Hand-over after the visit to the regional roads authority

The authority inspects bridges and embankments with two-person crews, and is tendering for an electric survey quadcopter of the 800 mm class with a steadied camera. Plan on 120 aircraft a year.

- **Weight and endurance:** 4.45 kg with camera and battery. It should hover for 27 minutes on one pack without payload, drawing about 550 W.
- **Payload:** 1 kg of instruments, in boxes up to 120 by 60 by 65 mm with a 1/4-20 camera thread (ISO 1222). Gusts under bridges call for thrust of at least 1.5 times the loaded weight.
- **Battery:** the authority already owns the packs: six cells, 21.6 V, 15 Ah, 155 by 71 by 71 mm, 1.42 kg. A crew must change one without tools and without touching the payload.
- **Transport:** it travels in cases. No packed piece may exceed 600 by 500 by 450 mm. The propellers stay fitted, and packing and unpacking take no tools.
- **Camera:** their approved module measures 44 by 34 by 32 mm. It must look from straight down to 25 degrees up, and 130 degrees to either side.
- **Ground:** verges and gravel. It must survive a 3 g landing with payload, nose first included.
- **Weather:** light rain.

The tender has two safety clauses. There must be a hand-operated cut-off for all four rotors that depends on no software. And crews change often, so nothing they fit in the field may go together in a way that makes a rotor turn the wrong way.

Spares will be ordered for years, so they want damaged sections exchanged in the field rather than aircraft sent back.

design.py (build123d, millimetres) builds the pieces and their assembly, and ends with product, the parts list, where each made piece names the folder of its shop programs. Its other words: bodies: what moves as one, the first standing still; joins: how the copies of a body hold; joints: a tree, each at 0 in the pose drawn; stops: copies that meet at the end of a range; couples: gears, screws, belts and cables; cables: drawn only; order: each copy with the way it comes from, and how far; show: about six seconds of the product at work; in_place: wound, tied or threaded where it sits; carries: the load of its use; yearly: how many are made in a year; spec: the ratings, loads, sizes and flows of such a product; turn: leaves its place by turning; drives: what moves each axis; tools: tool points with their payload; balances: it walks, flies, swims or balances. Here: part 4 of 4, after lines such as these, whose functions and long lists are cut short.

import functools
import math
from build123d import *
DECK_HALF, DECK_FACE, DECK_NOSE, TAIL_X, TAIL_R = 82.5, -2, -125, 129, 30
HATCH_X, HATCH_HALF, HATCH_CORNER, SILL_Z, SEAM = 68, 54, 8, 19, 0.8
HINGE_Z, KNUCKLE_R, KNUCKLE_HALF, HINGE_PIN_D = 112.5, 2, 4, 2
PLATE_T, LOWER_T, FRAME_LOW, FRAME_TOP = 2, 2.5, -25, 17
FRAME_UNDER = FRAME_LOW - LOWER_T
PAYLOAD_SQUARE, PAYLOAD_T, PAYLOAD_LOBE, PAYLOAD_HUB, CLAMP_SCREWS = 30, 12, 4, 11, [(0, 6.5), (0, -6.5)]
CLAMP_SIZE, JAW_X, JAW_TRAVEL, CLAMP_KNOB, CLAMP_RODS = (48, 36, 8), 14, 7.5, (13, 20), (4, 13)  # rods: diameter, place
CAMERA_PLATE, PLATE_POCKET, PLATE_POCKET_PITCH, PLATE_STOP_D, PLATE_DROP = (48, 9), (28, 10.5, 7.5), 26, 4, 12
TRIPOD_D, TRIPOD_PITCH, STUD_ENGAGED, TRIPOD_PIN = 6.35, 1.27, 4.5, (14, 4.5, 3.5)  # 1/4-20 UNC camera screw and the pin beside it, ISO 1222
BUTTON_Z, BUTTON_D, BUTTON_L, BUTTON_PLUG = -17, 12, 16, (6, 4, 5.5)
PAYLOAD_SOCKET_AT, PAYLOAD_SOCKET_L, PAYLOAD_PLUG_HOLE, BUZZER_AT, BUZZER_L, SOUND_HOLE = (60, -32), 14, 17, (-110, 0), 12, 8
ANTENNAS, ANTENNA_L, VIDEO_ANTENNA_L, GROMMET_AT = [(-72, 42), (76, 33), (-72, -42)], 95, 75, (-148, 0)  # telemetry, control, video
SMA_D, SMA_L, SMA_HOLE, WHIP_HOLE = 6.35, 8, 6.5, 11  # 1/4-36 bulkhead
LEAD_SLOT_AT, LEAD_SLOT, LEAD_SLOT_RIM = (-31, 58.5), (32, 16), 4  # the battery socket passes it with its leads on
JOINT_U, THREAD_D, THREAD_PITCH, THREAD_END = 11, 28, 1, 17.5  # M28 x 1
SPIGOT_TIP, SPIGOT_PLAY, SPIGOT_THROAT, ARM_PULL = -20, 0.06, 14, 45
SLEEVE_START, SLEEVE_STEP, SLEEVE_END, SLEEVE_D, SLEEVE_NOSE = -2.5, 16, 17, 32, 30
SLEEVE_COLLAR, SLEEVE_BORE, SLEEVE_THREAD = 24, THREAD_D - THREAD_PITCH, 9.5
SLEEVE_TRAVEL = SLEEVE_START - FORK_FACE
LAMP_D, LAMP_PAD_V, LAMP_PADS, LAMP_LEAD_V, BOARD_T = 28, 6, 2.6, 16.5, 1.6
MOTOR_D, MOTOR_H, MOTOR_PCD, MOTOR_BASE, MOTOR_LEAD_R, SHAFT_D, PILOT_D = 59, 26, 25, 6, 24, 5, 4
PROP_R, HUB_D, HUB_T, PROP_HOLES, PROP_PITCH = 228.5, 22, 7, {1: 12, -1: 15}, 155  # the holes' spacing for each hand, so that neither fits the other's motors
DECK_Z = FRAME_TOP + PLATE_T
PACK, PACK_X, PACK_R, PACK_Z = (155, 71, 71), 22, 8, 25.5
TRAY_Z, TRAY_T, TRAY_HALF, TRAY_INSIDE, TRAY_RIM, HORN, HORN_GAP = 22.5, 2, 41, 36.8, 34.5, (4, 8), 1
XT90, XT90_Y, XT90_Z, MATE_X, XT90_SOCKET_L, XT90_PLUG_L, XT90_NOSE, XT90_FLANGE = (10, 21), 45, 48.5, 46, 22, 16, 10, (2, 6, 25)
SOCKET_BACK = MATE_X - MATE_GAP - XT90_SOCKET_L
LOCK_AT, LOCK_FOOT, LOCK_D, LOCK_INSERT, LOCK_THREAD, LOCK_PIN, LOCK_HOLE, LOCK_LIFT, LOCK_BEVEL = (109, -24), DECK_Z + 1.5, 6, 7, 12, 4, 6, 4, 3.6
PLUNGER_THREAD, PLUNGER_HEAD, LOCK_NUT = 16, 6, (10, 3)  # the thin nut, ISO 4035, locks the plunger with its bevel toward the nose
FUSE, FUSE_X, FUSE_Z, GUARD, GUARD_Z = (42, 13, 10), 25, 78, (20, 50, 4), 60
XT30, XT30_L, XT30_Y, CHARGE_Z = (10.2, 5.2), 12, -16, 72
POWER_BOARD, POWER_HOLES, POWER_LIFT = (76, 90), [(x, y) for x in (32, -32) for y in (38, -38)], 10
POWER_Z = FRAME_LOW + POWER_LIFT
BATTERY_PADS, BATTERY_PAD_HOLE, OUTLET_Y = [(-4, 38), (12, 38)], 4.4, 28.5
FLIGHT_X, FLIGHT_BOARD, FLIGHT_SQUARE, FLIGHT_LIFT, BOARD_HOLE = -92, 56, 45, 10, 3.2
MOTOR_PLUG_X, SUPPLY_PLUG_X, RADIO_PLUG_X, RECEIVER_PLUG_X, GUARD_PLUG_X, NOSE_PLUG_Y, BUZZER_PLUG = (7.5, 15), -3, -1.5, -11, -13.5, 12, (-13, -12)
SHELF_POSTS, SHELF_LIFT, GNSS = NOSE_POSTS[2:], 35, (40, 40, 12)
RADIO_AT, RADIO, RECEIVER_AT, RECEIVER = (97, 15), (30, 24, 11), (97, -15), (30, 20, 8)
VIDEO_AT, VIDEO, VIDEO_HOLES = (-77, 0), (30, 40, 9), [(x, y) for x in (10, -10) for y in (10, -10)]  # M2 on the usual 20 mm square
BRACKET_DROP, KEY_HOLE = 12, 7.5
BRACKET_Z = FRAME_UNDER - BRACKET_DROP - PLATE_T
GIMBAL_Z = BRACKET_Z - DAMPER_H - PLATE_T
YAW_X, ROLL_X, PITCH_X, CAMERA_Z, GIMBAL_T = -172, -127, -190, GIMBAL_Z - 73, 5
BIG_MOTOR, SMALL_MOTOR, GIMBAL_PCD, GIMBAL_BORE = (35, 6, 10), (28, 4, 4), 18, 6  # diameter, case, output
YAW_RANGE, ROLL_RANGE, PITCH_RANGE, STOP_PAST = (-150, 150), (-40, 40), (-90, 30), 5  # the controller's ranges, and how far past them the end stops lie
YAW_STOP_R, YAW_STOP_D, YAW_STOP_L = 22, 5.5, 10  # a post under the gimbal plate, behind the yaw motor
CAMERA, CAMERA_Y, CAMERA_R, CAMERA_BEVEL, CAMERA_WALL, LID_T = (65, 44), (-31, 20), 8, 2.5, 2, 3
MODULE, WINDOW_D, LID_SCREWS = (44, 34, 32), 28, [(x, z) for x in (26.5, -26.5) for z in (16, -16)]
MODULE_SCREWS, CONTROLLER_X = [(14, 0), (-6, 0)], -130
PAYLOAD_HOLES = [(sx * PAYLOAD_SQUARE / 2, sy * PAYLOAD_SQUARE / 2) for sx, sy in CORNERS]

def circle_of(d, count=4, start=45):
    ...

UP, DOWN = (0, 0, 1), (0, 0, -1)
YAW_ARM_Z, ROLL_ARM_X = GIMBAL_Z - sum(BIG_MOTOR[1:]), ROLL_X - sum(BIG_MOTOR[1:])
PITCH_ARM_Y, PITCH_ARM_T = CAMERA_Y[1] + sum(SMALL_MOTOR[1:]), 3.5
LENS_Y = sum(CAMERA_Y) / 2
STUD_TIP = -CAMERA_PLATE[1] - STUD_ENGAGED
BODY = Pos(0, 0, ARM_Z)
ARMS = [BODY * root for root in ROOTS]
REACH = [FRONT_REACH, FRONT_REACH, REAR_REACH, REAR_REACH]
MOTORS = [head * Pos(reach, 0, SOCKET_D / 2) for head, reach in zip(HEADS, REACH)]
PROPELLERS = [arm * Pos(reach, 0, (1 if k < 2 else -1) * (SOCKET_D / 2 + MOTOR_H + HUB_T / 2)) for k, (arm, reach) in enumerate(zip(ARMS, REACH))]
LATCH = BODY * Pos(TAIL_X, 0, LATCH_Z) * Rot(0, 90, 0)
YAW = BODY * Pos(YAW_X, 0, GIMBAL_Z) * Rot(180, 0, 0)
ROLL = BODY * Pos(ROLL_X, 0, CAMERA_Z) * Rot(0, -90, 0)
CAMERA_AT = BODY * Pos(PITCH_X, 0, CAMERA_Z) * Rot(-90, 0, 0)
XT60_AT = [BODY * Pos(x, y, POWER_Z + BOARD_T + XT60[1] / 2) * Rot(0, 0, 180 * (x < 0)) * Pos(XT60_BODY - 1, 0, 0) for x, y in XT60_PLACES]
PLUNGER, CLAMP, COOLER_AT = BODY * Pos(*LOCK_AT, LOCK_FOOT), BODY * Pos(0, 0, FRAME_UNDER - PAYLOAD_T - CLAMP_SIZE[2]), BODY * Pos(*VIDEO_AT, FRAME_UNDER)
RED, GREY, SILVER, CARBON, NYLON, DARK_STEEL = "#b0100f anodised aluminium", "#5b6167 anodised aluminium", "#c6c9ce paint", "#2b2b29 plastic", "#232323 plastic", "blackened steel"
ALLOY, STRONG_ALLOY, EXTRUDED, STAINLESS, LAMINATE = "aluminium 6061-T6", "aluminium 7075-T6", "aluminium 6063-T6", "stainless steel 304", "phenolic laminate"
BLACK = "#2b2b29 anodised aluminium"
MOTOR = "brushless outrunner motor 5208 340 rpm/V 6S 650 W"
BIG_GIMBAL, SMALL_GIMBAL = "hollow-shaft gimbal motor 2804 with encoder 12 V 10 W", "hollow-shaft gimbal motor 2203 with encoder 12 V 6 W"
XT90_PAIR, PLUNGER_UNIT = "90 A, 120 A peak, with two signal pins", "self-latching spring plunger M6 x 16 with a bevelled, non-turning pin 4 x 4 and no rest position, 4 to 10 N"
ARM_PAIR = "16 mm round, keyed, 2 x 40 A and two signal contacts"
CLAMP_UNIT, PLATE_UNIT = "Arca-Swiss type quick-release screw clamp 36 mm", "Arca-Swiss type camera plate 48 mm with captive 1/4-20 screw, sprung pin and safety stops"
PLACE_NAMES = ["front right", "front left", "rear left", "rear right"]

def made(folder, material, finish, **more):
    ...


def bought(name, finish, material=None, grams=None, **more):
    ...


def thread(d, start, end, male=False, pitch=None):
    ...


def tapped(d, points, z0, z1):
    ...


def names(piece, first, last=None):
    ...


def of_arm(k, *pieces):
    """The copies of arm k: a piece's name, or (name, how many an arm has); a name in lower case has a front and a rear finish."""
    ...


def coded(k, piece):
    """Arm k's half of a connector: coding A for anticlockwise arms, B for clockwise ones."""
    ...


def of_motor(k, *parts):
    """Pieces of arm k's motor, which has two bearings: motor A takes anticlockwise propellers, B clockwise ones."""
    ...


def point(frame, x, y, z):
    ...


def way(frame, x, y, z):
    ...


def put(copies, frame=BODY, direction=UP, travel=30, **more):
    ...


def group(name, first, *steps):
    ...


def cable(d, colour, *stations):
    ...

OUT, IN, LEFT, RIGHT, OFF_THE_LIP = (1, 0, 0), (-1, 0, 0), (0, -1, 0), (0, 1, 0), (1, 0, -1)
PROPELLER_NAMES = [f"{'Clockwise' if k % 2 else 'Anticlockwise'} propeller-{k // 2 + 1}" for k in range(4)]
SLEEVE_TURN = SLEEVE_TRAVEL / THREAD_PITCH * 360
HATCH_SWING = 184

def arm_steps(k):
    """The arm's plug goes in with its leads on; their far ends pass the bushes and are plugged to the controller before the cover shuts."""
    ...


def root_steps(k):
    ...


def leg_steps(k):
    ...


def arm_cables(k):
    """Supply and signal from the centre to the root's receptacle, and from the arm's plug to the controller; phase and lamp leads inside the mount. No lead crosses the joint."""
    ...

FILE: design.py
def centre_cables():
    at = lambda x, y, z, heading, body="frame": (body, BODY, (x, y, z), heading)
    on_tray = lambda *station: at(*station, "tray")
    board, flight, edge = POWER_Z + BOARD_T, DECK_Z + FLIGHT_LIFT + BOARD_T + 2, FLIGHT_BOARD / 2
    plus, minus, plug, side, front = XT90_Z + 5.5, XT90_Z - 5.5, MATE_X + XT90_PLUG_L, PACK[1] / 2, PACK_X - PACK[0] / 2
    (slot_x, slot_y), (video_x, video_z), guard_x, guard_top = LEAD_SLOT_AT, (VIDEO_AT[0], FRAME_UNDER + VIDEO[2] - 3), front - GUARD[2] / 2, GUARD_Z + GUARD[0] / 2
    power_x, payload_top, sma_top = POWER_BOARD[0] / 2, FRAME_UNDER + PAYLOAD_SOCKET_L, FRAME_UNDER + SMA_L
    return [
        cable(5, "red", on_tray(FUSE_X - 72, side, FUSE_Z, (1, 1, 0)), on_tray(FUSE_X - 58, side + 5, FUSE_Z, OUT), on_tray(FUSE_X - FUSE[0] / 2, side + 5, FUSE_Z, OUT)),
        cable(5, "red", on_tray(FUSE_X + FUSE[0] / 2, side + 5, FUSE_Z, OUT), on_tray(plug + 3, side + 5, FUSE_Z, OUT), on_tray(plug + 17, side + 8, (FUSE_Z + plus) / 2, DOWN), on_tray(plug, XT90_Y, plus, IN)),
        cable(5, "black", on_tray(plug, XT90_Y, minus, OUT), on_tray(plug + 14, XT90_Y, minus, OUT), on_tray(plug + 33, side, minus, (1, -1.5, 0))),
        cable(1.2, "white", on_tray(front, 0, GUARD_Z + 26, (-1, 0, -1)), on_tray(guard_x, 0, guard_top, DOWN)),
        *[lead for colour, s in (("red", 1), ("black", -1)) for lead in (
            cable(2, colour, on_tray(front - GUARD[2] - XT30[1] / 2, XT30_Y + 2.5 * s, CHARGE_Z - XT30_L, DOWN), on_tray(front - GUARD[2], XT30_Y + 2.5 * s, GUARD_Z - 7, (1, 0, -1.5))),
            cable(2, colour, on_tray(guard_x, 10 + 2.5 * s, guard_top, UP), on_tray(front, 10 + 2.5 * s, GUARD_Z + 26, (1, 0, 1))))],
        cable(1.5, "grey", on_tray(guard_x, 21, guard_top, UP), on_tray(guard_x, 32, FUSE_Z + 10, RIGHT), on_tray(front + 5, side + 3.5, FUSE_Z + 10, OUT), on_tray(plug + 14, side + 3.5, FUSE_Z + 10, OUT),
              on_tray(plug + 26, side + 7, FUSE_Z - 8, DOWN), on_tray(plug + 12, XT90_Y, XT90_Z, IN), on_tray(plug, XT90_Y, XT90_Z, IN)),
        cable(1.5, "grey", at(SOCKET_BACK, XT90_Y, XT90_Z, IN), at(-10, XT90_Y, XT90_Z, IN), at(FLIGHT_X, XT90_Y, XT90_Z - 4, IN), at(FLIGHT_X + GUARD_PLUG_X, edge, flight, LEFT)),
        cable(5, "red", at(SOCKET_BACK, XT90_Y, plus, IN), at(2, XT90_Y, plus, IN), at(slot_x - 6, slot_y, DECK_Z + 4, DOWN), at(-20, 47, 3, (1, -0.6, 0)), at(*BATTERY_PADS[0], board, DOWN)),
        cable(5, "black", at(SOCKET_BACK, XT90_Y, minus, IN), at(4, XT90_Y, minus, IN), at(slot_x + 5, slot_y, DECK_Z + 3, DOWN), at(-7, 44.5, 5, (1, -0.4, 0)), at(*BATTERY_PADS[1], board, DOWN)),
        # The button's lead is the only one on the belly: its loop of 120 mm lets the belly hang below the antennas while it is plugged in or out
        cable(2, "grey", at(power_x, 0, board + 2, OUT), at(66, 6, 2, (1, 0.6, 0.4)), at(92, 24, 7, OUT), at(109, 4, 7, LEFT), at(92, -24, 6, IN), at(76, -12, 0, (0, 1, -0.4)), at(90, -1, -9, (1, 0.1, -0.5)),
              at(TAIL_X - BUTTON_L - BUTTON_PLUG[0] / 2, 0, BUTTON_Z, OUT)),
        cable(2.5, "black", at(power_x, -OUTLET_Y, board + 2, OUT), at(52, -32, -6, (1, -0.3, 0)), at(PAYLOAD_SOCKET_AT[0], PAYLOAD_SOCKET_AT[1] - 2, payload_top, DOWN)),
        *[cable(1.1, colour, at(FLIGHT_X + BUZZER_PLUG[0] + dx, BUZZER_PLUG[1], flight + 2, UP), at(FLIGHT_X - 4, dx - 18, flight + 10, (1, -0.6, 0)), at(dx - 70, -37, DECK_Z + 5, DOWN), at(dx - 70, -37, FRAME_TOP - 2, DOWN),
                at(-98, 2 * dx - 14, 0, (-1, 1, -0.4)), at(BUZZER_AT[0], BUZZER_AT[1] + 4 * dx, FRAME_UNDER + BUZZER_L, DOWN)) for colour, dx in (("red", -0.6), ("black", 0.6))],
        cable(2, "black", at(-power_x, OUTLET_Y, board + 2, IN), at(-64, 30, -19, (-1, 0, -0.2)), at(video_x, VIDEO[1] / 2, video_z, LEFT)),
        cable(1.6, "black", at(video_x - VIDEO[0] / 2, 13, video_z, IN), at(-112, 13, -20, IN), at(-138, 6, -15, (-1, -0.4, 0)), at(GROMMET_AT[0] + 0.5, 2, FRAME_LOW - 2, DOWN), at(GROMMET_AT[0] + 0.5, 2, BRACKET_Z, DOWN),
              at(CONTROLLER_X - 13, 8, GIMBAL_Z + 7, (1, 0.3, -0.5))),
        cable(3, "grey", at(-power_x, 0, board + 2, IN), at(-62, 4, 4, (-0.6, 0.4, 1)), at(-82, 24, 10, (-0.5, 1, 0)), at(-87.5, 34, FRAME_TOP, UP), at(-88, 35, DECK_Z + 3, UP), at(FLIGHT_X + SUPPLY_PLUG_X, edge, flight, LEFT)),
        cable(3, "grey", at(FLIGHT_X - edge, 0, flight, IN), at(-131, 0, DECK_Z + SHELF_LIFT + PLATE_T, UP)),
        cable(3, "grey", at(FLIGHT_X + RADIO_PLUG_X, -edge, flight, LEFT), at(-87.5, -34.5, DECK_Z + 2, DOWN), at(-64, -14, 10, OUT), at(40, 0, 10, OUT), at(RADIO_AT[0] - 4, RADIO_AT[1] - 8, FRAME_LOW + RADIO[2], (1, 0, -1))),
        *[cable(1.1, colour, at(FLIGHT_X + RECEIVER_PLUG_X + 1.25 * k, -edge, flight, LEFT), at(-87 + 1.2 * k, -38.5, DECK_Z + 2, DOWN), at(-66, -19 + 1.2 * k, 8, OUT), at(40, -6 + 1.2 * k, 8, OUT),
                at(RECEIVER_AT[0] - 4, RECEIVER_AT[1] + 7 + 1.2 * k, FRAME_LOW + RECEIVER[2], (1, 0, -1))) for k, colour in zip((-1, 0, 1), ("red", "white", "black"))],
        cable(1.5, "grey", at(FLIGHT_X - edge, NOSE_PLUG_Y, flight, IN), at(-139, 8, DECK_Z + 1, DOWN), at(-118, 4, 6, OUT), at(-70, -2, 13, OUT), at(36, -18, 13, (1, -0.3, 0)),
              at(PAYLOAD_SOCKET_AT[0], PAYLOAD_SOCKET_AT[1] + 2, payload_top, DOWN)),
        # The three antenna leads stay on the frame, and are plugged from above before the upper plate goes on
        cable(1.4, "black", at(*ANTENNAS[0], sma_top, UP), at(-64, 41, -13.5, (1, -0.2, 0)), at(-42, 31, -22, (1, -0.4, -0.1)), at(-20, 27, -22, OUT), at(56, 26, -22, OUT),
              at(RADIO_AT[0] - RADIO[0] / 2, RADIO_AT[1] + 4, FRAME_LOW + 5, OUT)),
        cable(1.4, "black", at(*ANTENNAS[1], sma_top, UP), at(76, 25, -13, LEFT), at(78, 0, -13, (0.2, -1, 0)), at(83, -11, -11, (0.6, -1, 0)), at(RECEIVER_AT[0] - 11, RECEIVER_AT[1] - 1, FRAME_LOW + RECEIVER[2], DOWN)),
        cable(1.4, "black", at(*ANTENNAS[2], sma_top, UP), at(-73, -34, -13, (-0.2, 1, 0)), at(-76, -23, -13, (-0.2, 1, 0)), at(video_x, 4 - VIDEO[1] / 2, FRAME_UNDER + VIDEO[2], DOWN)),
        cable(2.5, "black", at(-power_x, -OUTLET_Y, board + 2, IN), at(-64, -28, -16, (-1, 0, -0.1)), at(-92, -22, -16, (-1, 0.4, 0.1)), at(-130, -7, -13, (-1, 0.4, 0)), at(GROMMET_AT[0] - 1.3, 0, FRAME_LOW + 2, DOWN), at(GROMMET_AT[0] - 1.3, 0, BRACKET_Z - 2, DOWN), at(CONTROLLER_X - 13, 0, GIMBAL_Z + 7, (1, 0, -0.5))),
        cable(2, "grey", at(FLIGHT_X - edge, -NOSE_PLUG_Y, flight, IN), at(-143, -6, DECK_Z + 1, DOWN), at(GROMMET_AT[0] + 1.3, -0.8, FRAME_LOW + 2, DOWN), at(GROMMET_AT[0] + 1.3, -0.8, BRACKET_Z + 2, DOWN), at(CONTROLLER_X - 11, 0, GIMBAL_Z + 10, (1, 0, -1)))]


def gimbal_cables():
    """From the controller to each motor with its encoder, and through all three hollow shafts to the camera."""
    at = lambda body, x, y, z, heading: (body, BODY, (x, y, z), heading)
    bore, front, deck = GIMBAL_BORE / 2, CONTROLLER_X - 13, GIMBAL_Z + 8

    def down_the_yaw_arm(y):
        return [at("frame", front, 2 * y, deck, IN), at("frame", YAW_X + 8, y, deck + 2, IN), at("frame", YAW_X, y, GIMBAL_Z + 2, DOWN), at("yaw", YAW_X, y, YAW_ARM_Z - 3, DOWN),
                at("yaw", YAW_X + 7, y, YAW_ARM_Z - 10, OUT), at("yaw", ROLL_X - 14, y, YAW_ARM_Z - 10, OUT), at("yaw", ROLL_X - 4, y, CAMERA_Z + 34, DOWN),
                at("yaw", ROLL_X + 3, y, CAMERA_Z + 24, (1, 0, -0.5)), at("yaw", ROLL_X + 12, y, CAMERA_Z + 8, DOWN), at("yaw", ROLL_X + 4, y, CAMERA_Z, IN)]

    def along_the_roll_arm(z):
        return [at("roll", ROLL_ARM_X - 2, 0, CAMERA_Z + z, IN), at("roll", ROLL_ARM_X - 7.5, 7, CAMERA_Z + z, RIGHT), at("roll", ROLL_ARM_X - 7.5, 16, CAMERA_Z + z, RIGHT),
                at("roll", PITCH_X + 27, PITCH_ARM_Y + 1, CAMERA_Z + z, (-1, 0.6, 0)), at("roll", PITCH_X + 7, PITCH_ARM_Y + 7, CAMERA_Z + z, IN), at("roll", PITCH_X, PITCH_ARM_Y + 1, CAMERA_Z + z, LEFT)]

    out = [cable(1.6, "black", *down_the_yaw_arm(0), *along_the_roll_arm(-0.6), at("camera", PITCH_X, LENS_Y + MODULE[2] / 2, CAMERA_Z, LEFT))]
    for k, colour in enumerate(("black", "grey")):  # the phases, the encoder
        lane, side = 1.35 + 0.95 * k, k - 0.5
        out += [cable(0.9, colour, at("frame", front, side, deck - 3, IN), at("frame", YAW_X + 8, side, deck - 2, IN), at("frame", YAW_X + bore, side, GIMBAL_Z, DOWN)),
                cable(0.9, colour, *down_the_yaw_arm(lane), at("yaw", ROLL_X - 4 + 2 * k, bore, CAMERA_Z, (-1, 0.5, 0))),
                cable(0.9, colour, *down_the_yaw_arm(-lane), *along_the_roll_arm(lane - 0.55), at("roll", PITCH_X, PITCH_ARM_Y - 3 + k, CAMERA_Z + bore, (0, -1, 0.6)))]
    return out


def axis_joint(name, kind, on, moves, frame, at, direction, **more):
    return {"name": name, "type": kind, "on": on, "moves": moves, "at": point(frame, *at), "axis": way(frame, *direction), **more}


def spin(turns):
    return {f"{place} rotor": turns * (360 if k % 2 == 0 else -360) for k, place in enumerate(PLACE_NAMES)}


product = {
    "name": "Industrial survey quadcopter",
    "yearly": 120,
    "balances": True,
    "pieces": {
        "Upper shell": made("upper_shell", "PC-ABS", SILVER),  # the paint has a mica pigment and no metal, for the satellite antenna under it
        "Lower shell": made("lower_shell", "PA12", SILVER),
        "Hatch": made("hatch", "PA12", SILVER),
        "Hinge pan": made("hinge_pan", "PA12", NYLON),
        "Roof leaf": made("roof_leaf", ALLOY, "aluminium"),
        "Hatch leaf": made("hatch_leaf", ALLOY, "aluminium"),
        "Latch knob": made("latch_knob", "PA12", "#8d8b8b paint"),
        "Latch cam": made("latch_cam", "PA12", NYLON),
        "Lower plate": made("lower_plate", ALLOY, BLACK),
        "Upper plate": made("upper_plate", ALLOY, BLACK),
        "Standoff": made("standoff", ALLOY, "aluminium"),
        "Payload mount": made("payload_mount", ALLOY, GREY, threads=[*tapped(4, CLAMP_SCREWS, 0, PAYLOAD_T), *tapped(3, PAYLOAD_HOLES, PAYLOAD_T, 0)]),
        "Heat sink": made("heat_sink", EXTRUDED, "#232323 anodised aluminium"),
        "Shelf": made("shelf", LAMINATE, CARBON),
        "Root fork": made("root_fork", STRONG_ALLOY, GREY),
        "Root barrel": made("root_barrel", ALLOY, GREY),
        **{f"{end} sleeve": made("lock_sleeve", ALLOY, colour, threads=[thread(THREAD_D, (SLEEVE_END, 0, 0), (SLEEVE_THREAD, 0, 0), pitch=THREAD_PITCH)])
           for end, colour in (("Front", "#8a0c0c anodised aluminium"), ("Rear", "#3b4045 anodised aluminium"))},
        **{f"{end} socket": made("arm_socket", ALLOY, colour, threads=[thread(THREAD_D, (JOINT_U, 0, 0), (THREAD_END, 0, 0), True, THREAD_PITCH)]) for end, colour in (("Front", RED), ("Rear", GREY))},
        "Saddle ring": made("saddle_ring", ALLOY, "#8b8e92 anodised aluminium"),
        "Arm tube": made("arm_tube", ALLOY, BLACK),
        **{f"{place} bush": made(f"{place.lower()}_bush", STAINLESS, "stainless steel") for place in ("Root", "Mount", "Tee")},
        "Front mount": made("front_mount", ALLOY, RED),
        "Rear mount": made("rear_mount", ALLOY, GREY),
        "Front cover": made("mount_cover", ALLOY, RED),
        "Rear cover": made("mount_cover", ALLOY, GREY),
        "Lamp cap": made("lamp_cap", "PC", "#686866 plastic"),
        "Propeller plate": made("propeller_plate", ALLOY, RED),
        "Leg socket": made("leg_socket", ALLOY, GREY),
        "Leg post": made("leg_post", ALLOY, GREY),
        "Strut": made("strut", STRONG_ALLOY, BLACK),
        "Skid": made("skid", STRONG_ALLOY, BLACK),
        "Skid sleeve": made("skid_sleeve", "foam", "#555957 rubber"),
        "Tee": made("tee", ALLOY, "#232323 anodised aluminium"),
        "Battery tray": made("battery_tray", "PA12", NYLON),
        "Tray rail": made("tray_rail", "PA12", NYLON),
        "Socket holder": made("socket_holder", "PA12", NYLON),
        "Nose bracket": made("nose_bracket", LAMINATE, NYLON),
        "Gimbal plate": made("gimbal_plate", LAMINATE, NYLON),
        "Yaw arm": made("yaw_arm", "PA12", NYLON),
        "Roll arm": made("roll_arm", "PA12", NYLON),
        "Camera housing": made("camera_housing", "PA12", "#363938 plastic"),
        "Camera lid": made("camera_lid", "PA12", "#363938 plastic"),
        "Power board": made("power_board", "FR4", "green"),
        "Flight board": made("flight_board", "FR4", "green"),
        "Lamp board": made("lamp_board", "FR4", "white"),
        **{f"Motor {part} {code}": bought(f"{MOTOR}, propeller holes {PROP_HOLES[hand]} mm apart", finish, metal, grams, **more)
           for code, hand in (("A", 1), ("B", -1)) for part, finish, metal, grams, more in (
               ("base", "black paint", "aluminium", 17, {"threads": tapped(3, circle_of(MOTOR_PCD), 0, MOTOR_BASE)}),
               ("stator", "#262a27 paint", "steel", 78, {}),
               ("bearing", "steel", "steel", 2.5, {}),
               ("bell", "aluminium", "aluminium", 35, {"threads": tapped(3, [(0, PROP_HOLES[hand] / 2), (0, -PROP_HOLES[hand] / 2)], MOTOR_H, MOTOR_H - 6.5)}),
               ("magnets", "#3a3c3e paint", "steel", 15, {}))},
        "Anticlockwise propeller": bought(f"carbon propeller 18 x 6.1 inch CCW, balanced, faces marked UP and DOWN, holes {PROP_HOLES[1]} mm apart", "#33332f plastic", "carbon fibre", 32),
        "Clockwise propeller": bought(f"carbon propeller 18 x 6.1 inch CW, balanced, faces marked UP and DOWN, holes {PROP_HOLES[-1]} mm apart", "#33332f plastic", "carbon fibre", 32),
        "Speed controller": bought("potted brushless speed controller ESC 40 A 6S 25.2 V with current limit, polarised plug-in leads and fused lamp output", "black plastic", "aluminium", 26),
        "Bullet socket": bought("sleeved female bullet plug 3.5 mm 40 A", "red plastic", "brass", 0.8),
        "Bullet plug": bought("sleeved male bullet plug 3.5 mm 40 A", "black plastic", "brass", 0.8),
        **{f"Arm plug {code}": bought(f"hybrid connector plug {ARM_PAIR}, coding {code}", "black plastic", "PA6", 5) for code in "AB"},
        **{f"Arm receptacle {code}": bought(f"flanged hybrid connector socket {ARM_PAIR}, coding {code}", "black plastic", "PA6", 7) for code in "AB"},
        "Button plug": bought("JST GH plug, 3 poles", "white plastic", "PA6", 0.1),
        "Signal plug": bought("JST GH plug, 2 poles", "white plastic", "PA6", 0.1),
        "Battery": bought("lithium-ion battery pack 6S 21.6 V 15 Ah 120 A peak with balance lead", "#274a8a plastic", "plastic", 1420),
        "Cell guard": bought("6S battery management board 25.2 V with 10 A charge switch, balancer, thermistor and SMBus", "black plastic", "plastic", 10),
        "Charge socket": bought("XT30 socket 15 A", "#e0b020 plastic", "PA6", 1),
        "Pull loop": bought("sewn webbing loop 20 x 130", "red fabric", "fabric", 2, flexible=True),
        "Main fuse": bought("in-line MIDI fuse 80 A 32 V in its shrink sleeve", "black plastic", "plastic", 10),
        "Battery pad": bought("self-adhesive non-slip silicone pad 1 mm", "black rubber", "silicone", 9),
        "Strap": bought("hook-and-loop strap 20 x 330 x 2", "black fabric", "fabric", 8, flexible=True),
        "Battery plug": bought(f"XT90 plug {XT90_PAIR}", "#e0b020 plastic", "PA6", 9),
        "Battery socket": bought(f"flanged XT90 socket {XT90_PAIR}", "#e0b020 plastic", "PA6", 8),
        "Power outlet": bought("XT60PW-F board socket 30 A, 60 A peak", "#e0b020 plastic", "PA6", 4),
        "Power plug": bought("XT60 plug 30 A, 60 A peak", "#e0b020 plastic", "PA6", 3),
        "Satellite receiver": bought("GNSS receiver with patch antenna and compass 5 V 0.5 W", "black plastic", "plastic", 32),
        "Telemetry radio": bought("telemetry radio module 868 MHz 5 V 1 W", "black plastic", "plastic", 14),
        "Control receiver": bought("radio control receiver 2.4 GHz 5 V 0.3 W", "black plastic", "plastic", 8),
        "Video transmitter": bought("digital video transmitter 5.8 GHz with encoder, 7 to 26 V 4 W", "black plastic", "aluminium", 20),
        **{name: bought(f"whip antenna for {band} with SMA bulkhead", "black rubber", "plastic", grams, threads=[thread(SMA_D, (0, 0, 0), (0, 0, -SMA_L), True, 0.706)])
           for name, band, grams in (("Antenna", "868 MHz and 2.4 GHz", 9), ("Video antenna", "5.8 GHz", 7))},
        "Antenna nut": bought("SMA bulkhead nut 1/4-36", "brass", "brass", 0.5, threads=[thread(SMA_D, (0, 0, 0), (0, 0, 2), pitch=0.706)]),
        "Arming button": bought("sealed latching push button switch 12 mm, 36 V 0.5 A, with 5 V ring lamp and plug-in lead", "red plastic", "plastic", 5, threads=[thread(BUTTON_D, (0, 0, 0), (0, 0, -10), True, 0.75)]),
        "Payload socket": bought("sealed panel socket 12 mm, 4 poles, 60 V 4 A", "stainless steel", "brass", 6, threads=[thread(BUTTON_D, (0, 0, 0), (0, 0, -10), True, 0.75)]),
        "Buzzer": bought("sealed piezo panel buzzer 12 mm, 5 V 10 mA, 85 dB", "black plastic", "plastic", 2, threads=[thread(BUTTON_D, (0, 0, 0), (0, 0, -10), True, 0.75)]),
        "Payload clamp": bought(CLAMP_UNIT, "#232323 anodised aluminium", "aluminium", 29),
        "Clamp jaw": bought(CLAMP_UNIT, "#232323 anodised aluminium", "aluminium", 18),
        "Payload plate": bought(PLATE_UNIT, "#232323 anodised aluminium", "aluminium", 29),
        "Payload stud": bought(PLATE_UNIT, "stainless steel", "stainless steel", 4.5, threads=[thread(TRIPOD_D, (0, 0, STUD_TIP), (0, 0, -CAMERA_PLATE[1]), True, TRIPOD_PITCH)]),
        "Button nut": bought("panel nut M12 x 0.75", "steel", "brass", 1, threads=[thread(BUTTON_D, (0, 0, 0), (0, 0, 2), pitch=0.75)]),
        "Grommet": bought("rubber grommet 6 x 10", "black rubber", "rubber", 0.5),
        "Slot grommet": bought("oblong rubber grommet 24 x 10 for a slot 26 x 12", "black rubber", "rubber", 0.6),
        "Lead grommet": bought("oblong rubber grommet 30 x 14 for a slot 32 x 16", "black rubber", "rubber", 0.8),
        **{f"{side} hatch seal": bought("self-adhesive EPDM foam strip 1.2 x 1.7", "black rubber", "foam", 0.1) for side in ("Right", "Left")},
        "Lamp grommet": bought("rubber grommet 2.5 x 4", "black rubber", "rubber", 0.05),
        "Motor grommet": bought("rubber grommet 10 with three holes 2.4", "black rubber", "rubber", 0.4),
        "Gimbal controller": bought("three-axis gimbal controller 12 V 2 A with video output and plug-in leads", "black plastic", "plastic", 10),
        "Gimbal motor case": bought(BIG_GIMBAL, "black paint", "aluminium", 20, threads=tapped(2.5, circle_of(GIMBAL_PCD), 0, 5.7)),
        "Gimbal motor output": bought(BIG_GIMBAL, "black paint", "aluminium", 20, threads=tapped(2.5, circle_of(GIMBAL_PCD), 16, 10.3)),
        "Pitch motor case": bought(SMALL_GIMBAL, "black paint", "aluminium", 10, threads=tapped(2, circle_of(GIMBAL_PCD), 0, 3.7)),
        "Pitch motor output": bought(SMALL_GIMBAL, "black paint", "aluminium", 10, threads=tapped(2, circle_of(GIMBAL_PCD), 8, 4.3)),
        "Camera module": bought("zoom camera module with attitude sensor and microSD recorder 12 V 2 W", "black plastic", "plastic", 55, threads=tapped(2, MODULE_SCREWS, LENS_Y - MODULE[2] / 2, LENS_Y - MODULE[2] / 2 + 4)),
        "Camera window": bought("coated glass window 28 x 1", "clear", "glass", 1.5),
        "Card cover": bought("rubber port cover 16 x 7", "#363938 rubber", "rubber", 0.4),
        # Under 0.28 kg the gimbal's four balls give 15 Hz, and under 20 g the board's four give 28 Hz; the rotors hover at 55 to 65 Hz
        "Gimbal damper": bought("hollow silicone damping ball 14 x 15 for 7 mm holes, 30 Shore A, 0.6 N/mm", "black rubber", "silicone", 1.1),
        "Drop pin": bought("anti-drop pin 3 x 28 for damping balls", "black plastic", "PA6", 0.3),
        "Drop washer": bought("push-on washer 3 x 9 for anti-drop pins", "black plastic", "PA6", 0.1),
        "Board damper": bought("hollow silicone damping ball 8 x 10 for 3.2 mm holes, 30 Shore A, 0.15 N/mm", "blue rubber", "silicone", 0.25),
        "Board spacer": bought("round spacer M3 x 10, tapped through", "aluminium", "aluminium", 0.4, threads=tapped(3, [(0, 0)], 0, POWER_LIFT)),
        "Yaw stop": bought("round spacer M3 x 10, tapped through", "aluminium", "aluminium", 0.4, threads=tapped(3, [(0, 0)], 0, YAW_STOP_L)),
        **{name: bought(f"hexagon spacer M3 x {length}, male and female", metal, metal, grams, threads=[thread(3, (0, 0, 0), (0, 0, -8), True), *tapped(3, [(0, 0)], length, length - 8)])
           for name, length, metal, grams in (("Shelf spacer", SHELF_LIFT, "aluminium", 2.5), ("Bracket spacer", BRACKET_DROP, "stainless steel", 2.4))},
        "Plunger body": bought(PLUNGER_UNIT, "stainless steel", "stainless steel", 4, threads=[thread(LOCK_D, (0, 0, PLUNGER_THREAD), (0, 0, 0), True, 1)]),
        "Plunger pin": bought(PLUNGER_UNIT, "black plastic", "stainless steel", 3.9),
        "Skid plug": bought("rubber tube end plug 16 x 0.6", "#232323 rubber", "rubber", 1.5),
        "Front cone washer": bought("anodised cone washer M3", RED, "aluminium", 0.15),
        "Rear cone washer": bought("anodised cone washer M3", GREY, "aluminium", 0.15),
        **{f"{place} washer": bought("large washer 3.2 x 9 x 0.8", "stainless steel", "stainless steel", 0.35) for place in ("Latch", "Socket")},
        "Friction washer": bought("EPDM foam washer 10.5 x 16 x 3", "black rubber", "foam", 0.05),
        "Hinge pin": bought("dowel pin 2 x 16, knurled for 3 mm at one end", "stainless steel", "stainless steel", 0.4),
        "O-ring": {"bought": "ORING 23.5x1.5"},
        "Press nut": {"bought": "CLINCH M3"},
        **{name: bought(standard, "stainless steel") for name, standard in {
            "Key pin": "ISO2338 4x10", "Receptacle screw": "ISO7380 M3x10", "Clamp screw": "ISO10642 M4x16", "Pan screw": "ISO10642 M2x5",
            "Heat sink screw": "ISO4762 M2x6", "Transmitter screw": "ISO4762 M2x12", "Belly washer": "ISO7089 M3", "Propeller screw": "ISO7380 M3x16", "Tee bolt": "ISO7380 M3x30",
            "Shell screw": "ISO4762 M3x10", "Shell washer": "ISO7089 M3", "Latch screw": "TAPPING 2.9x9.5", "Standoff screw": "ISO7380 M3x8", "Belly screw": "ISO7380 M3x14", "Payload screw": "ISO7380 M3x8",
            "Fork screw": "ISO7380 M3x6", "Motor screw": "ISO4762 M3x8", "Leg screw": "ISO7380 M3x12", "Pinch screw": "ISO4762 M3x16", "Pinch nut": "ISO10511 M3",
            "Tee nut": "ISO10511 M3", "Plunger nut": "ISO4035 M6", "Socket screw": "TAPPING 2.9x9.5", "Rail screw": "TAPPING 2.9x9.5", "Spacer screw": "ISO7380 M3x6", "Board screw": "ISO7380 M3x5",
            "Leg post screw": "ISO7380 M3x8", "Shelf screw": "ISO7380 M3x8", "Bracket screw": "ISO7380 M3x8", "Yaw stop screw": "ISO7380 M3x8", "Housing screw": "ISO4762 M2x6"}.items()},
        **{name: bought(standard, DARK_STEEL) for name, standard in {
            "Hinge screw": "ISO10642 M2x6", "Cross bolt": "ISO4762 M3x35", "Cross nut": "ISO10511 M3", "Mount bolt": "ISO7380 M3x30", "Mount nut": "ISO4032 M3",
            "Yaw motor screw": "ISO7380 M2.5x6", "Gimbal screw": "ISO7380 M2.5x10", "Pitch motor screw": "ISO10642 M2x6",
            "Lid screw": "ISO10642 M2x8", "Module screw": "ISO10642 M2x12"}.items()},
        "Cover screw": bought("ISO10642 M2.5x8", "#5b6167 paint"),
        "Insert": {"bought": "INSERT M3x6"},
        "Plunger insert": {"bought": "INSERT M6x12"},
        "Lid insert": {"bought": "INSERT M2x4"},
    },
    "bodies": {
        "frame": ["Lower plate-1"],
        **{f"sleeve {k + 1}": of_arm(k, "sleeve", "O-ring") for k in range(4)},
        **{f"arm {k + 1}": of_arm(k, "socket", "Saddle ring", "Arm tube", "Root bush", ("Mount bush", 3), ("Cross bolt", 2), ("Cross nut", 2), ("cone washer", 2), "mount", ("Mount bolt", 2), ("Mount nut", 2), "cover",
                                  ("Cover screw", 4), "Lamp board", "Lamp cap", "Lamp grommet", "Motor grommet", "Speed controller", "Bullet socket", "Bullet plug", "Signal plug",
                                  ("Motor screw", 4)) + of_motor(k, "base", "stator", "bearing") + [coded(k, "Arm plug")] for k in range(4)},
        **{f"rotor {k + 1}": of_motor(k, "bell", "magnets") + of_arm(k, "Propeller plate", ("Propeller screw", 2)) + [PROPELLER_NAMES[k]] for k in range(4)},
        "hatch": ["Hatch-1", "Hatch leaf-1", *names("Hinge screw", 3, 4)],
        "latch": ["Latch knob-1", "Latch cam-1", "Friction washer-1", "Latch washer-1", "Latch screw-1"],
        "tray": ["Battery tray-1", "Battery pad-1", "Battery-1", "Main fuse-1", "Cell guard-1", "Strap-1", "Strap-2", "Battery plug-1", "Charge socket-1", "Pull loop-1", "Plunger insert-1", "Plunger body-1", "Plunger nut-1"],
        "tray lock": ["Plunger pin-1"],
        "clamp jaw": ["Clamp jaw-1"],
        "payload plate": ["Payload plate-1"],
        "payload screw": ["Payload stud-1"],
        "yaw": ["Gimbal motor output-1", "Yaw arm-1", "Gimbal motor case-2", *names("Gimbal screw", 1, 8)],
        "roll": ["Gimbal motor output-2", "Roll arm-1", "Pitch motor case-1", *names("Gimbal screw", 9, 12), *names("Pitch motor screw", 1, 4)],
        "camera": ["Pitch motor output-1", "Camera housing-1", "Camera lid-1", "Camera module-1", "Camera window-1", "Card cover-1", *names("Housing screw", 1, 4),
                   *names("Lid insert", 1, 4), *names("Lid screw", 1, 4), *names("Module screw", 1, 2)],
    },
    "joins": [
        *[[*of_arm(k, a, b), "glue"] for k in range(4) for a, b in (("Arm tube", "socket"), ("Arm tube", "mount"), ("Lamp cap", "cover"))],  # epoxy; under the cap, silicone that can be cut
        *[[coded(k, "Arm plug"), *of_arm(k, "socket"), "glue"] for k in range(4)],  # potted with epoxy against its shoulder
        *[[*of_arm(k, "Root barrel", "Root fork"), "glue"] for k in range(4)],  # retaining compound; the key pin passes through both
        *[[*of_arm(k, "Key pin", "Root fork"), "press"] for k in range(4)],  # flush, and shut in by the upper plate
        # The knurled inserts are melted in, not pressed
        *[[f"Insert-{n}", "Upper shell-1", "press"] for n in range(1, 8)], ["Plunger insert-1", "Battery tray-1", "press"], *[[insert, "Camera housing-1", "press"] for insert in names("Lid insert", 1, 4)],
        ["Hinge pin-1", "Roof leaf-1", "press"],
        ["Camera window-1", "Camera housing-1", "glue"], ["Card cover-1", "Camera lid-1", "press"], ["Battery plug-1", "Battery tray-1", "glue"], ["Pull loop-1", "Battery tray-1", "sew"],
        ["Right hatch seal-1", "Upper shell-1", "glue"], ["Left hatch seal-1", "Upper shell-1", "glue"],
        *[join for n in range(1, 5) for join in ([f"Press nut-{n}", "Lower plate-1", "press"], [f"Drop pin-{n}", f"Gimbal damper-{n}", "press"], [f"Drop washer-{n}", f"Drop pin-{n}", "press"])],
        *[join for n in (1, 2) for join in ([f"Strut-{n}", f"Leg socket-{n}", "clamp"], [f"Skid-{n}", f"Tee-{n}", "glue"], [f"Strut-{n}", f"Tee-{n}", "glue"])],
        *[join for n in range(1, 5) for join in ([f"Skid sleeve-{n}", f"Skid-{(n + 1) // 2}", "glue"], [f"Skid plug-{n}", f"Skid-{(n + 1) // 2}", "press"], [f"Power outlet-{n}", "Power board-1", "solder"])],
        *[[f"Power plug-{n}", f"Power outlet-{n}", "press"] for n in range(1, 5)],  # held by its sprung contacts, and pulled out by hand
        *[[plug, f"Speed controller-{k + 1}", "press"] for k in range(4) for plug in of_arm(k, "Bullet socket", "Bullet plug", "Signal plug")], ["Button plug-1", "Arming button-1", "press"],  # likewise
        *[[strap, piece, "tie"] for strap in names("Strap", 1, 2) for piece in ("Battery-1", "Battery tray-1")],  # closed by hook and loop
        # Double-sided tape, which peels off again; it conducts heat under lamp boards and speed controllers
        *[[*of_arm(k, piece, "cover"), "glue"] for k in range(4) for piece in ("Lamp board", "Speed controller")],
        ["Battery pad-1", "Battery tray-1", "glue"], ["Main fuse-1", "Battery-1", "glue"], ["Cell guard-1", "Battery-1", "glue"], ["Charge socket-1", "Cell guard-1", "glue"],
        ["Satellite receiver-1", "Shelf-1", "glue"], ["Telemetry radio-1", "Lower plate-1", "glue"], ["Control receiver-1", "Lower plate-1", "glue"], ["Gimbal controller-1", "Gimbal plate-1", "glue"],
    ],

    "joints": [
        *[joint for k, place in enumerate(PLACE_NAMES) for joint in (
            axis_joint(f"{place} sleeve", "turn-slide", "frame", f"sleeve {k + 1}", ARMS[k], (0, 0, 0), IN, range={"slide": [0, SLEEVE_TRAVEL], "turn": [0, SLEEVE_TURN]}, holds_by=of_arm(k, "O-ring", "Root barrel")),
            axis_joint(f"{place} arm", "slide", "frame", f"arm {k + 1}", ARMS[k], (JOINT_U, 0, 0), OUT, range=[0, ARM_PULL], comes_out=True,
                       after={f"{place} sleeve.turn": SLEEVE_TURN}, holds_by=of_arm(k, "sleeve", "socket")),
            axis_joint(f"{place} rotor", "hinge", f"arm {k + 1}", f"rotor {k + 1}", PROPELLERS[k], (0, 0, 0), UP))],
        axis_joint("gimbal yaw", "hinge", "frame", "yaw", YAW, (0, 0, 0), DOWN, range=list(YAW_RANGE)),
        axis_joint("gimbal roll", "hinge", "yaw", "roll", ROLL, (0, 0, 0), DOWN, range=list(ROLL_RANGE)),
        axis_joint("gimbal pitch", "hinge", "roll", "camera", CAMERA_AT, (0, 0, CAMERA_Y[1]), UP, range=list(PITCH_RANGE)),
        axis_joint("hatch", "hinge", "frame", "hatch", BODY, (HATCH_X, 0, HINGE_Z), LEFT, range=[0, HATCH_SWING], after={"latch": 90}, holds_by=["Latch cam-1", "Upper shell-1"]),
        axis_joint("latch", "hinge", "hatch", "latch", LATCH, (0, 0, 0), UP, range=[0, 90], holds_by=["Friction washer-1", "Hatch-1"]),
        axis_joint("tray", "slide", "frame", "tray", BODY, (PACK_X, 0, TRAY_Z), OUT, range=[0, 200], comes_out=True,
                   after={"latch": 90, "hatch": HATCH_SWING, "tray lock": LOCK_LIFT}, holds_by=["Plunger pin-1", "Upper plate-1"]),
        axis_joint("tray lock", "slide", "tray", "tray lock", PLUNGER, (0, 0, 0), UP, range=[0, LOCK_LIFT], holds_by=["Plunger pin-1", "Plunger body-1"]),
        axis_joint("clamp jaw", "slide", "frame", "clamp jaw", CLAMP, (JAW_X, 0, CLAMP_SIZE[2] / 2), OUT, range=[0, JAW_TRAVEL], holds_by=["Clamp jaw-1", "Payload clamp-1"]),
        axis_joint("payload plate", "slide", "frame", "payload plate", CLAMP, (0, 0, 0), OFF_THE_LIP, range=[0, PLATE_DROP], comes_out=True,
                   after={"clamp jaw": JAW_TRAVEL}, holds_by=["Clamp jaw-1", "Payload plate-1"]),
        axis_joint("payload screw", "hinge", "payload plate", "payload screw", CLAMP, (0, 0, -CAMERA_PLATE[1]), UP),
    ],
    "couples": [{"follows": f"{place} sleeve.slide", "drive": f"{place} sleeve.turn", "ratio": THREAD_PITCH / 360, "between": of_arm(k, "sleeve", "socket")} for k, place in enumerate(PLACE_NAMES)],
    "stops": [
        *[stop for k, place in enumerate(PLACE_NAMES) for stop in (
            {"joint": f"{place} arm", "at": 0, "between": of_arm(k, "socket", "Root barrel")},
            {"joint": f"{place} sleeve.slide", "at": 0, "between": of_arm(k, "sleeve", "Root barrel")}, {"joint": f"{place} sleeve.slide", "at": SLEEVE_TRAVEL, "between": of_arm(k, "sleeve", "Root fork")})],
        *[{"joint": "hatch", "at": at, "between": ["Hatch-1", "Upper shell-1"]} for at in (0, HATCH_SWING)],  # on the sill, and lying open on the roof
        *[{"joint": "latch", "at": at, "between": ["Latch cam-1", "Hatch-1"]} for at in (0, 90)],
        *[{"joint": f"gimbal {axis}", "at": at, "between": pair} for axis, (low, high), pair in (
            ("yaw", YAW_RANGE, ["Yaw arm-1", "Yaw stop-1"]), ("roll", ROLL_RANGE, ["Roll arm-1", "Yaw arm-1"]), ("pitch", PITCH_RANGE, ["Camera housing-1", "Roll arm-1"]))
          for at in (low - STOP_PAST, high + STOP_PAST)],
        {"joint": "tray", "at": 0, "between": ["Battery tray-1", "Tray rail-1"]},
        {"joint": "tray lock", "at": 0, "between": ["Plunger pin-1", "Plunger body-1"]},
        {"joint": "clamp jaw", "at": 0, "between": ["Clamp jaw-1", "Payload plate-1"]},
        {"joint": "payload plate", "at": 0, "between": ["Payload plate-1", "Payload clamp-1"]},
    ],
    "drives": [
        # 340 rpm/V gives 0.028 N m/A: 15 A steadily, 25 A at peak, 5,500 rpm under the propeller's load
        *[{"joint": f"{place} rotor", "by": of_motor(k, "base", "bell"), "rated": 0.42, "peak": 0.7, "speed": 33000} for k, place in enumerate(PLACE_NAMES)],
        {"joint": "gimbal yaw", "by": ["Gimbal motor case-1", "Gimbal motor output-1"], "rated": 0.05, "peak": 0.1, "speed": 90},
        {"joint": "gimbal roll", "by": ["Gimbal motor case-2", "Gimbal motor output-2"], "rated": 0.05, "peak": 0.1, "speed": 90},
        {"joint": "gimbal pitch", "by": ["Pitch motor case-1", "Pitch motor output-1"], "rated": 0.02, "peak": 0.04, "speed": 90},
    ],
    "tools": [{"on": "Payload stud-1", "at": point(CLAMP, 0, 0, -CAMERA_PLATE[1]), "payload_kg": 1}],
    # Battery rail: six-cell pack, 18 to 25.2 V, 31 A in hover (41 A with the payload) and 100 A at peak, through the 80 A fuse, the XT90 pair (the isolator)
    #   and 10 AWG leads to the power board, its main switch (four MOSFETs, 0.35 milliohm) and its shunt.
    #   Each rotor motor: 40 A speed controller in its mount, fed from an XT60 outlet by red and black 14 AWG leads, by way of the keyed 40 A connector in the arm's root,
    #     which also carries its signal; at the controller plus ends in a female bullet and minus in a male one; three phase leads; no encoder or brake.
    #   Each lamp board: 20 mA from its speed controller's supply, by the thin pair through the cover.
    #   Video transmitter: 1 A fuse, by the thin black lead; the video comes from the camera by way of the gimbal controller, and leaves on 5.8 GHz,
    #     clear of the control link on 2.4 GHz, whose antenna stands 148 mm or more from both transmitting ones.
    #   Payload socket: 2 A fuse, by the black lead; its trigger comes from the flight board by the thin grey lead.
    # Charge: out of the aircraft, 25.2 V and 8 A from the XT30 socket through the cell guard's switch to the cells. The guard watches each cell and the temperature
    #   by the balance lead and opens that switch; in flight it cuts nothing, but reports by the XT90's signal pins to the flight board, which lands.
    # 12 V rail: regulator on the power board, 2 A, by the black lead through the grommet to the gimbal controller, where the gimbal's three leads unplug,
    #   and whose own leads run through the hollow shafts to the yaw, roll and pitch motors, their encoders and the camera.
    #   The black lead's plug has three poles, so that it fits neither of the two-pole outlets that carry the battery's volts.
    # 5 V rail: regulator on the power board, 2 A, with the current and voltage signals, by the grey lead to the flight board, which makes 3.3 V for its
    #   processor, gyroscopes and barometer, and passes 5 V on to the buzzer, the satellite receiver, the telemetry radio and the control receiver by their multi-core leads.
    # Stop: the latching button in the tail holds the main switch on, with no processor between; released, or with its lead broken, it cuts all four drives.
    #   Its ring is lit while they are live. The rotors are then armed and stopped by radio, and the buzzer sounds before they start.
    # The boards have a conformal coat, the mounts' covers are bedded in silicone, and the video transmitter in thermal paste
    "cables": [*[lead for k in range(4) for lead in arm_cables(k)], *centre_cables(), *gimbal_cables()],
    "order": [
        {"put": ["Lower plate-1"]}, put(names("Press nut", 1, 4), BODY, UP, 10),
        *[step for k in range(4) for step in root_steps(k)], put(names("Fork screw", 1, 16), BODY, DOWN, 12),
        put("Payload mount-1", BODY, DOWN), put(names("Payload screw", 1, 4)),
        put("Heat sink-1", BODY, DOWN), put(names("Heat sink screw", 1, 4)), put("Video transmitter-1", BODY, UP, 50), put(names("Transmitter screw", 1, 4)),
        put([*names("Antenna", 1, 2), "Video antenna-1", "Payload socket-1", "Buzzer-1"], BODY, DOWN, 20), put([*names("Antenna nut", 1, 3), *names("Button nut", 2, 3)], BODY, UP, 15),
        put(names("Board spacer", 1, 4)), put(names("Spacer screw", 1, 4), BODY, DOWN, 12),
        put(names("Leg socket", 1, 2), BODY, DOWN), put(names("Leg post", 1, 2)), put(names("Leg screw", 1, 8)),
        group("power", "Power board-1", put(names("Power outlet", 1, 4))), put("@power", BODY, UP, 50), put(names("Board screw", 1, 4)),
        put(["Telemetry radio-1", "Control receiver-1"], BODY, UP, 50), *[put(f"Power plug-{k + 1}", XT60_AT[k], OUT, 10) for k in range(4)],
        group("deck", "Upper plate-1", put([*names("Slot grommet", 1, 2), "Lead grommet-1"], BODY, UP, 10), put(names("Tray rail", 1, 2)), put("Socket holder-1"), put(names("Rail screw", 1, 10), BODY, DOWN, 15),
              put(names("Board damper", 1, 4)), put("Flight board-1"),
              put(names("Standoff", 1, 8), BODY, DOWN), put(names("Standoff screw", 1, 6)), put(names("Shelf spacer", 1, 2)), put("Shelf-1"), put(names("Shelf screw", 1, 2)), put("Satellite receiver-1")),
        put("@deck", BODY, UP, 60), put(names("Fork screw", 17, 32)), put(names("Leg post screw", 1, 4)), put(names("Standoff screw", 7, 10), BODY, DOWN, 12), put(names("Bracket spacer", 1, 4), BODY, DOWN, 15),
        put("Battery socket-1", BODY, IN), put(names("Socket washer", 1, 2), BODY, IN, 10), put(names("Socket screw", 1, 2), BODY, IN, 15),
        group("belly", "Lower shell-1", put("Grommet-1", BODY, DOWN, 15), put("Arming button-1", BODY, OUT), put("Button nut-1", BODY, IN, 20), put("Button plug-1", BODY, IN, 10)),
        put("@belly", BODY, DOWN, 125), put(names("Belly washer", 1, 4), BODY, DOWN, 10), put(names("Belly screw", 1, 4), BODY, DOWN),
        put(["Payload clamp-1", "Clamp jaw-1"], BODY, DOWN), put(names("Clamp screw", 1, 2), BODY, DOWN),
        put(["Payload plate-1", "Payload stud-1"], BODY, OFF_THE_LIP, 20, aside={"Clamp jaw-1": [JAW_TRAVEL, 0, 0]}),
        *[step for k in range(2) for step in leg_steps(k)],
        group("battery", "Battery tray-1", put("Plunger insert-1", BODY, DOWN, 15), put("Battery plug-1", BODY, IN, 40), put("Battery pad-1"), put("Battery-1"),
              put("Main fuse-1", BODY, RIGHT, 15), put("Cell guard-1", BODY, IN, 15), put("Charge socket-1", BODY, IN, 15), {"put": [*names("Strap", 1, 2), "Pull loop-1"], "in_place": "threaded"}),
        put("@battery", BODY, OUT, 200), group("plunger", ["Plunger body-1", "Plunger pin-1"], put("Plunger nut-1", BODY, DOWN, 20)), put("@plunger"),
        group("hinge", "Roof leaf-1", put("Hatch leaf-1", BODY, OUT, 15), put("Hinge pin-1", BODY, RIGHT, 25)),
        group("lid", "Hatch-1", put("Latch knob-1", BODY, OUT, 20), put("Friction washer-1", BODY, IN, 12), put("Latch cam-1", BODY, IN, 12), put("Latch washer-1", BODY, IN, 12), put("Latch screw-1", BODY, IN, 12)),
        group("canopy", "Upper shell-1", put(names("Insert", 1, 7), BODY, DOWN, 15), put(["Right hatch seal-1", "Left hatch seal-1"], BODY, OUT, 70), put("@hinge", BODY, DOWN, 20), put(names("Hinge screw", 1, 2)),
              put("@lid", BODY, UP, 40), put(names("Hinge screw", 3, 4)), put("Hinge pan-1", BODY, DOWN, 20), put(names("Pan screw", 1, 2), BODY, DOWN, 15)),
        put("@canopy", BODY, UP, 120), put("Shell washer-1", BODY, DOWN, 45), put(names("Shell screw", 1, 7), BODY, DOWN, 45),
        group("eye", "Camera lid-1", put("Camera module-1", CAMERA_AT), put(names("Module screw", 1, 2), CAMERA_AT, DOWN, 15)),
        group("camera", "Camera housing-1", put(names("Lid insert", 1, 4), CAMERA_AT, DOWN, 10), put("Camera window-1", CAMERA_AT, IN, 10),
              put(["Pitch motor case-1", "Pitch motor output-1"], CAMERA_AT), put(names("Housing screw", 1, 4), CAMERA_AT, DOWN, 55), put("@eye", CAMERA_AT, DOWN, 50), put(names("Lid screw", 1, 4), CAMERA_AT, DOWN, 12),
              put("Card cover-1", CAMERA_AT, DOWN, 10)),
        group("gimbal plate", "Gimbal plate-1", put("Yaw stop-1", BODY, DOWN, 15), put("Yaw stop screw-1")),
        group("gimbal", "Yaw arm-1", put(["Gimbal motor case-1", "Gimbal motor output-1"]), put(names("Gimbal screw", 1, 4), BODY, DOWN, 15),
              put(["Gimbal motor case-2", "Gimbal motor output-2"], BODY, IN), put(names("Gimbal screw", 5, 8), BODY, OUT, 15), put("Roll arm-1", BODY, IN), put(names("Gimbal screw", 9, 12), BODY, IN, 15),
              put("@camera", BODY, LEFT, 60), put(names("Pitch motor screw", 1, 4), BODY, RIGHT, 12), put("@gimbal plate"), put(names("Yaw motor screw", 1, 4)), put("Gimbal controller-1"),
              put(names("Gimbal damper", 1, 4)), put("Nose bracket-1"), put(names("Drop pin", 1, 4)), put(names("Drop washer", 1, 4), BODY, DOWN, 10)),
        put("@gimbal", BODY, DOWN), put(names("Bracket screw", 1, 4), BODY, DOWN, 25),
        *[step for k in range(4) for step in arm_steps(k)],
        *[step for k in range(4) for step in (put(PROPELLER_NAMES[k], MOTORS[k]), put(of_arm(k, "Propeller plate"), MOTORS[k]), put(of_arm(k, ("Propeller screw", 2)), MOTORS[k]))],
    ],
    "show": [
        {"move": spin(1), "seconds": 1},
        {"move": {**spin(4), "gimbal pitch": -80}, "seconds": 1.5, "steady": True},
        {"move": {**spin(7), "gimbal pitch": -40, "gimbal yaw": 80, "gimbal roll": 22}, "seconds": 1.5, "steady": True},
        {"move": {**spin(10), "gimbal pitch": 15, "gimbal yaw": -80, "gimbal roll": -22}, "seconds": 1.5, "steady": True},
        {"move": {**spin(12), "gimbal pitch": 0, "gimbal yaw": 0, "gimbal roll": 0}, "seconds": 1},
        {"move": {**{f"{place} sleeve.turn": SLEEVE_TURN for place in PLACE_NAMES}, "latch": 90}, "seconds": 0.6},
        {"move": {**{f"{place} arm": ARM_PULL / 2 for place in PLACE_NAMES}, "hatch": HATCH_SWING}, "seconds": 1.2},
    ],
    "carries": [{"on": ["Payload stud-1"], "newtons": 10}],
    "spec": {
        "grams": 4450,
        "volts": 21.6, "watts": 550, "run_hours": 0.45,
        "mates": [["Payload stud-1", "1/4-20"]],
        "loads": [{"on": of_arm(k, "mount")[0], "newtons": 30, "way": UP, "at": point(ARMS[k], REACH[k], 0, 0)} for k in (0, 3)],  # full thrust; the left arms bear the same
    },
}
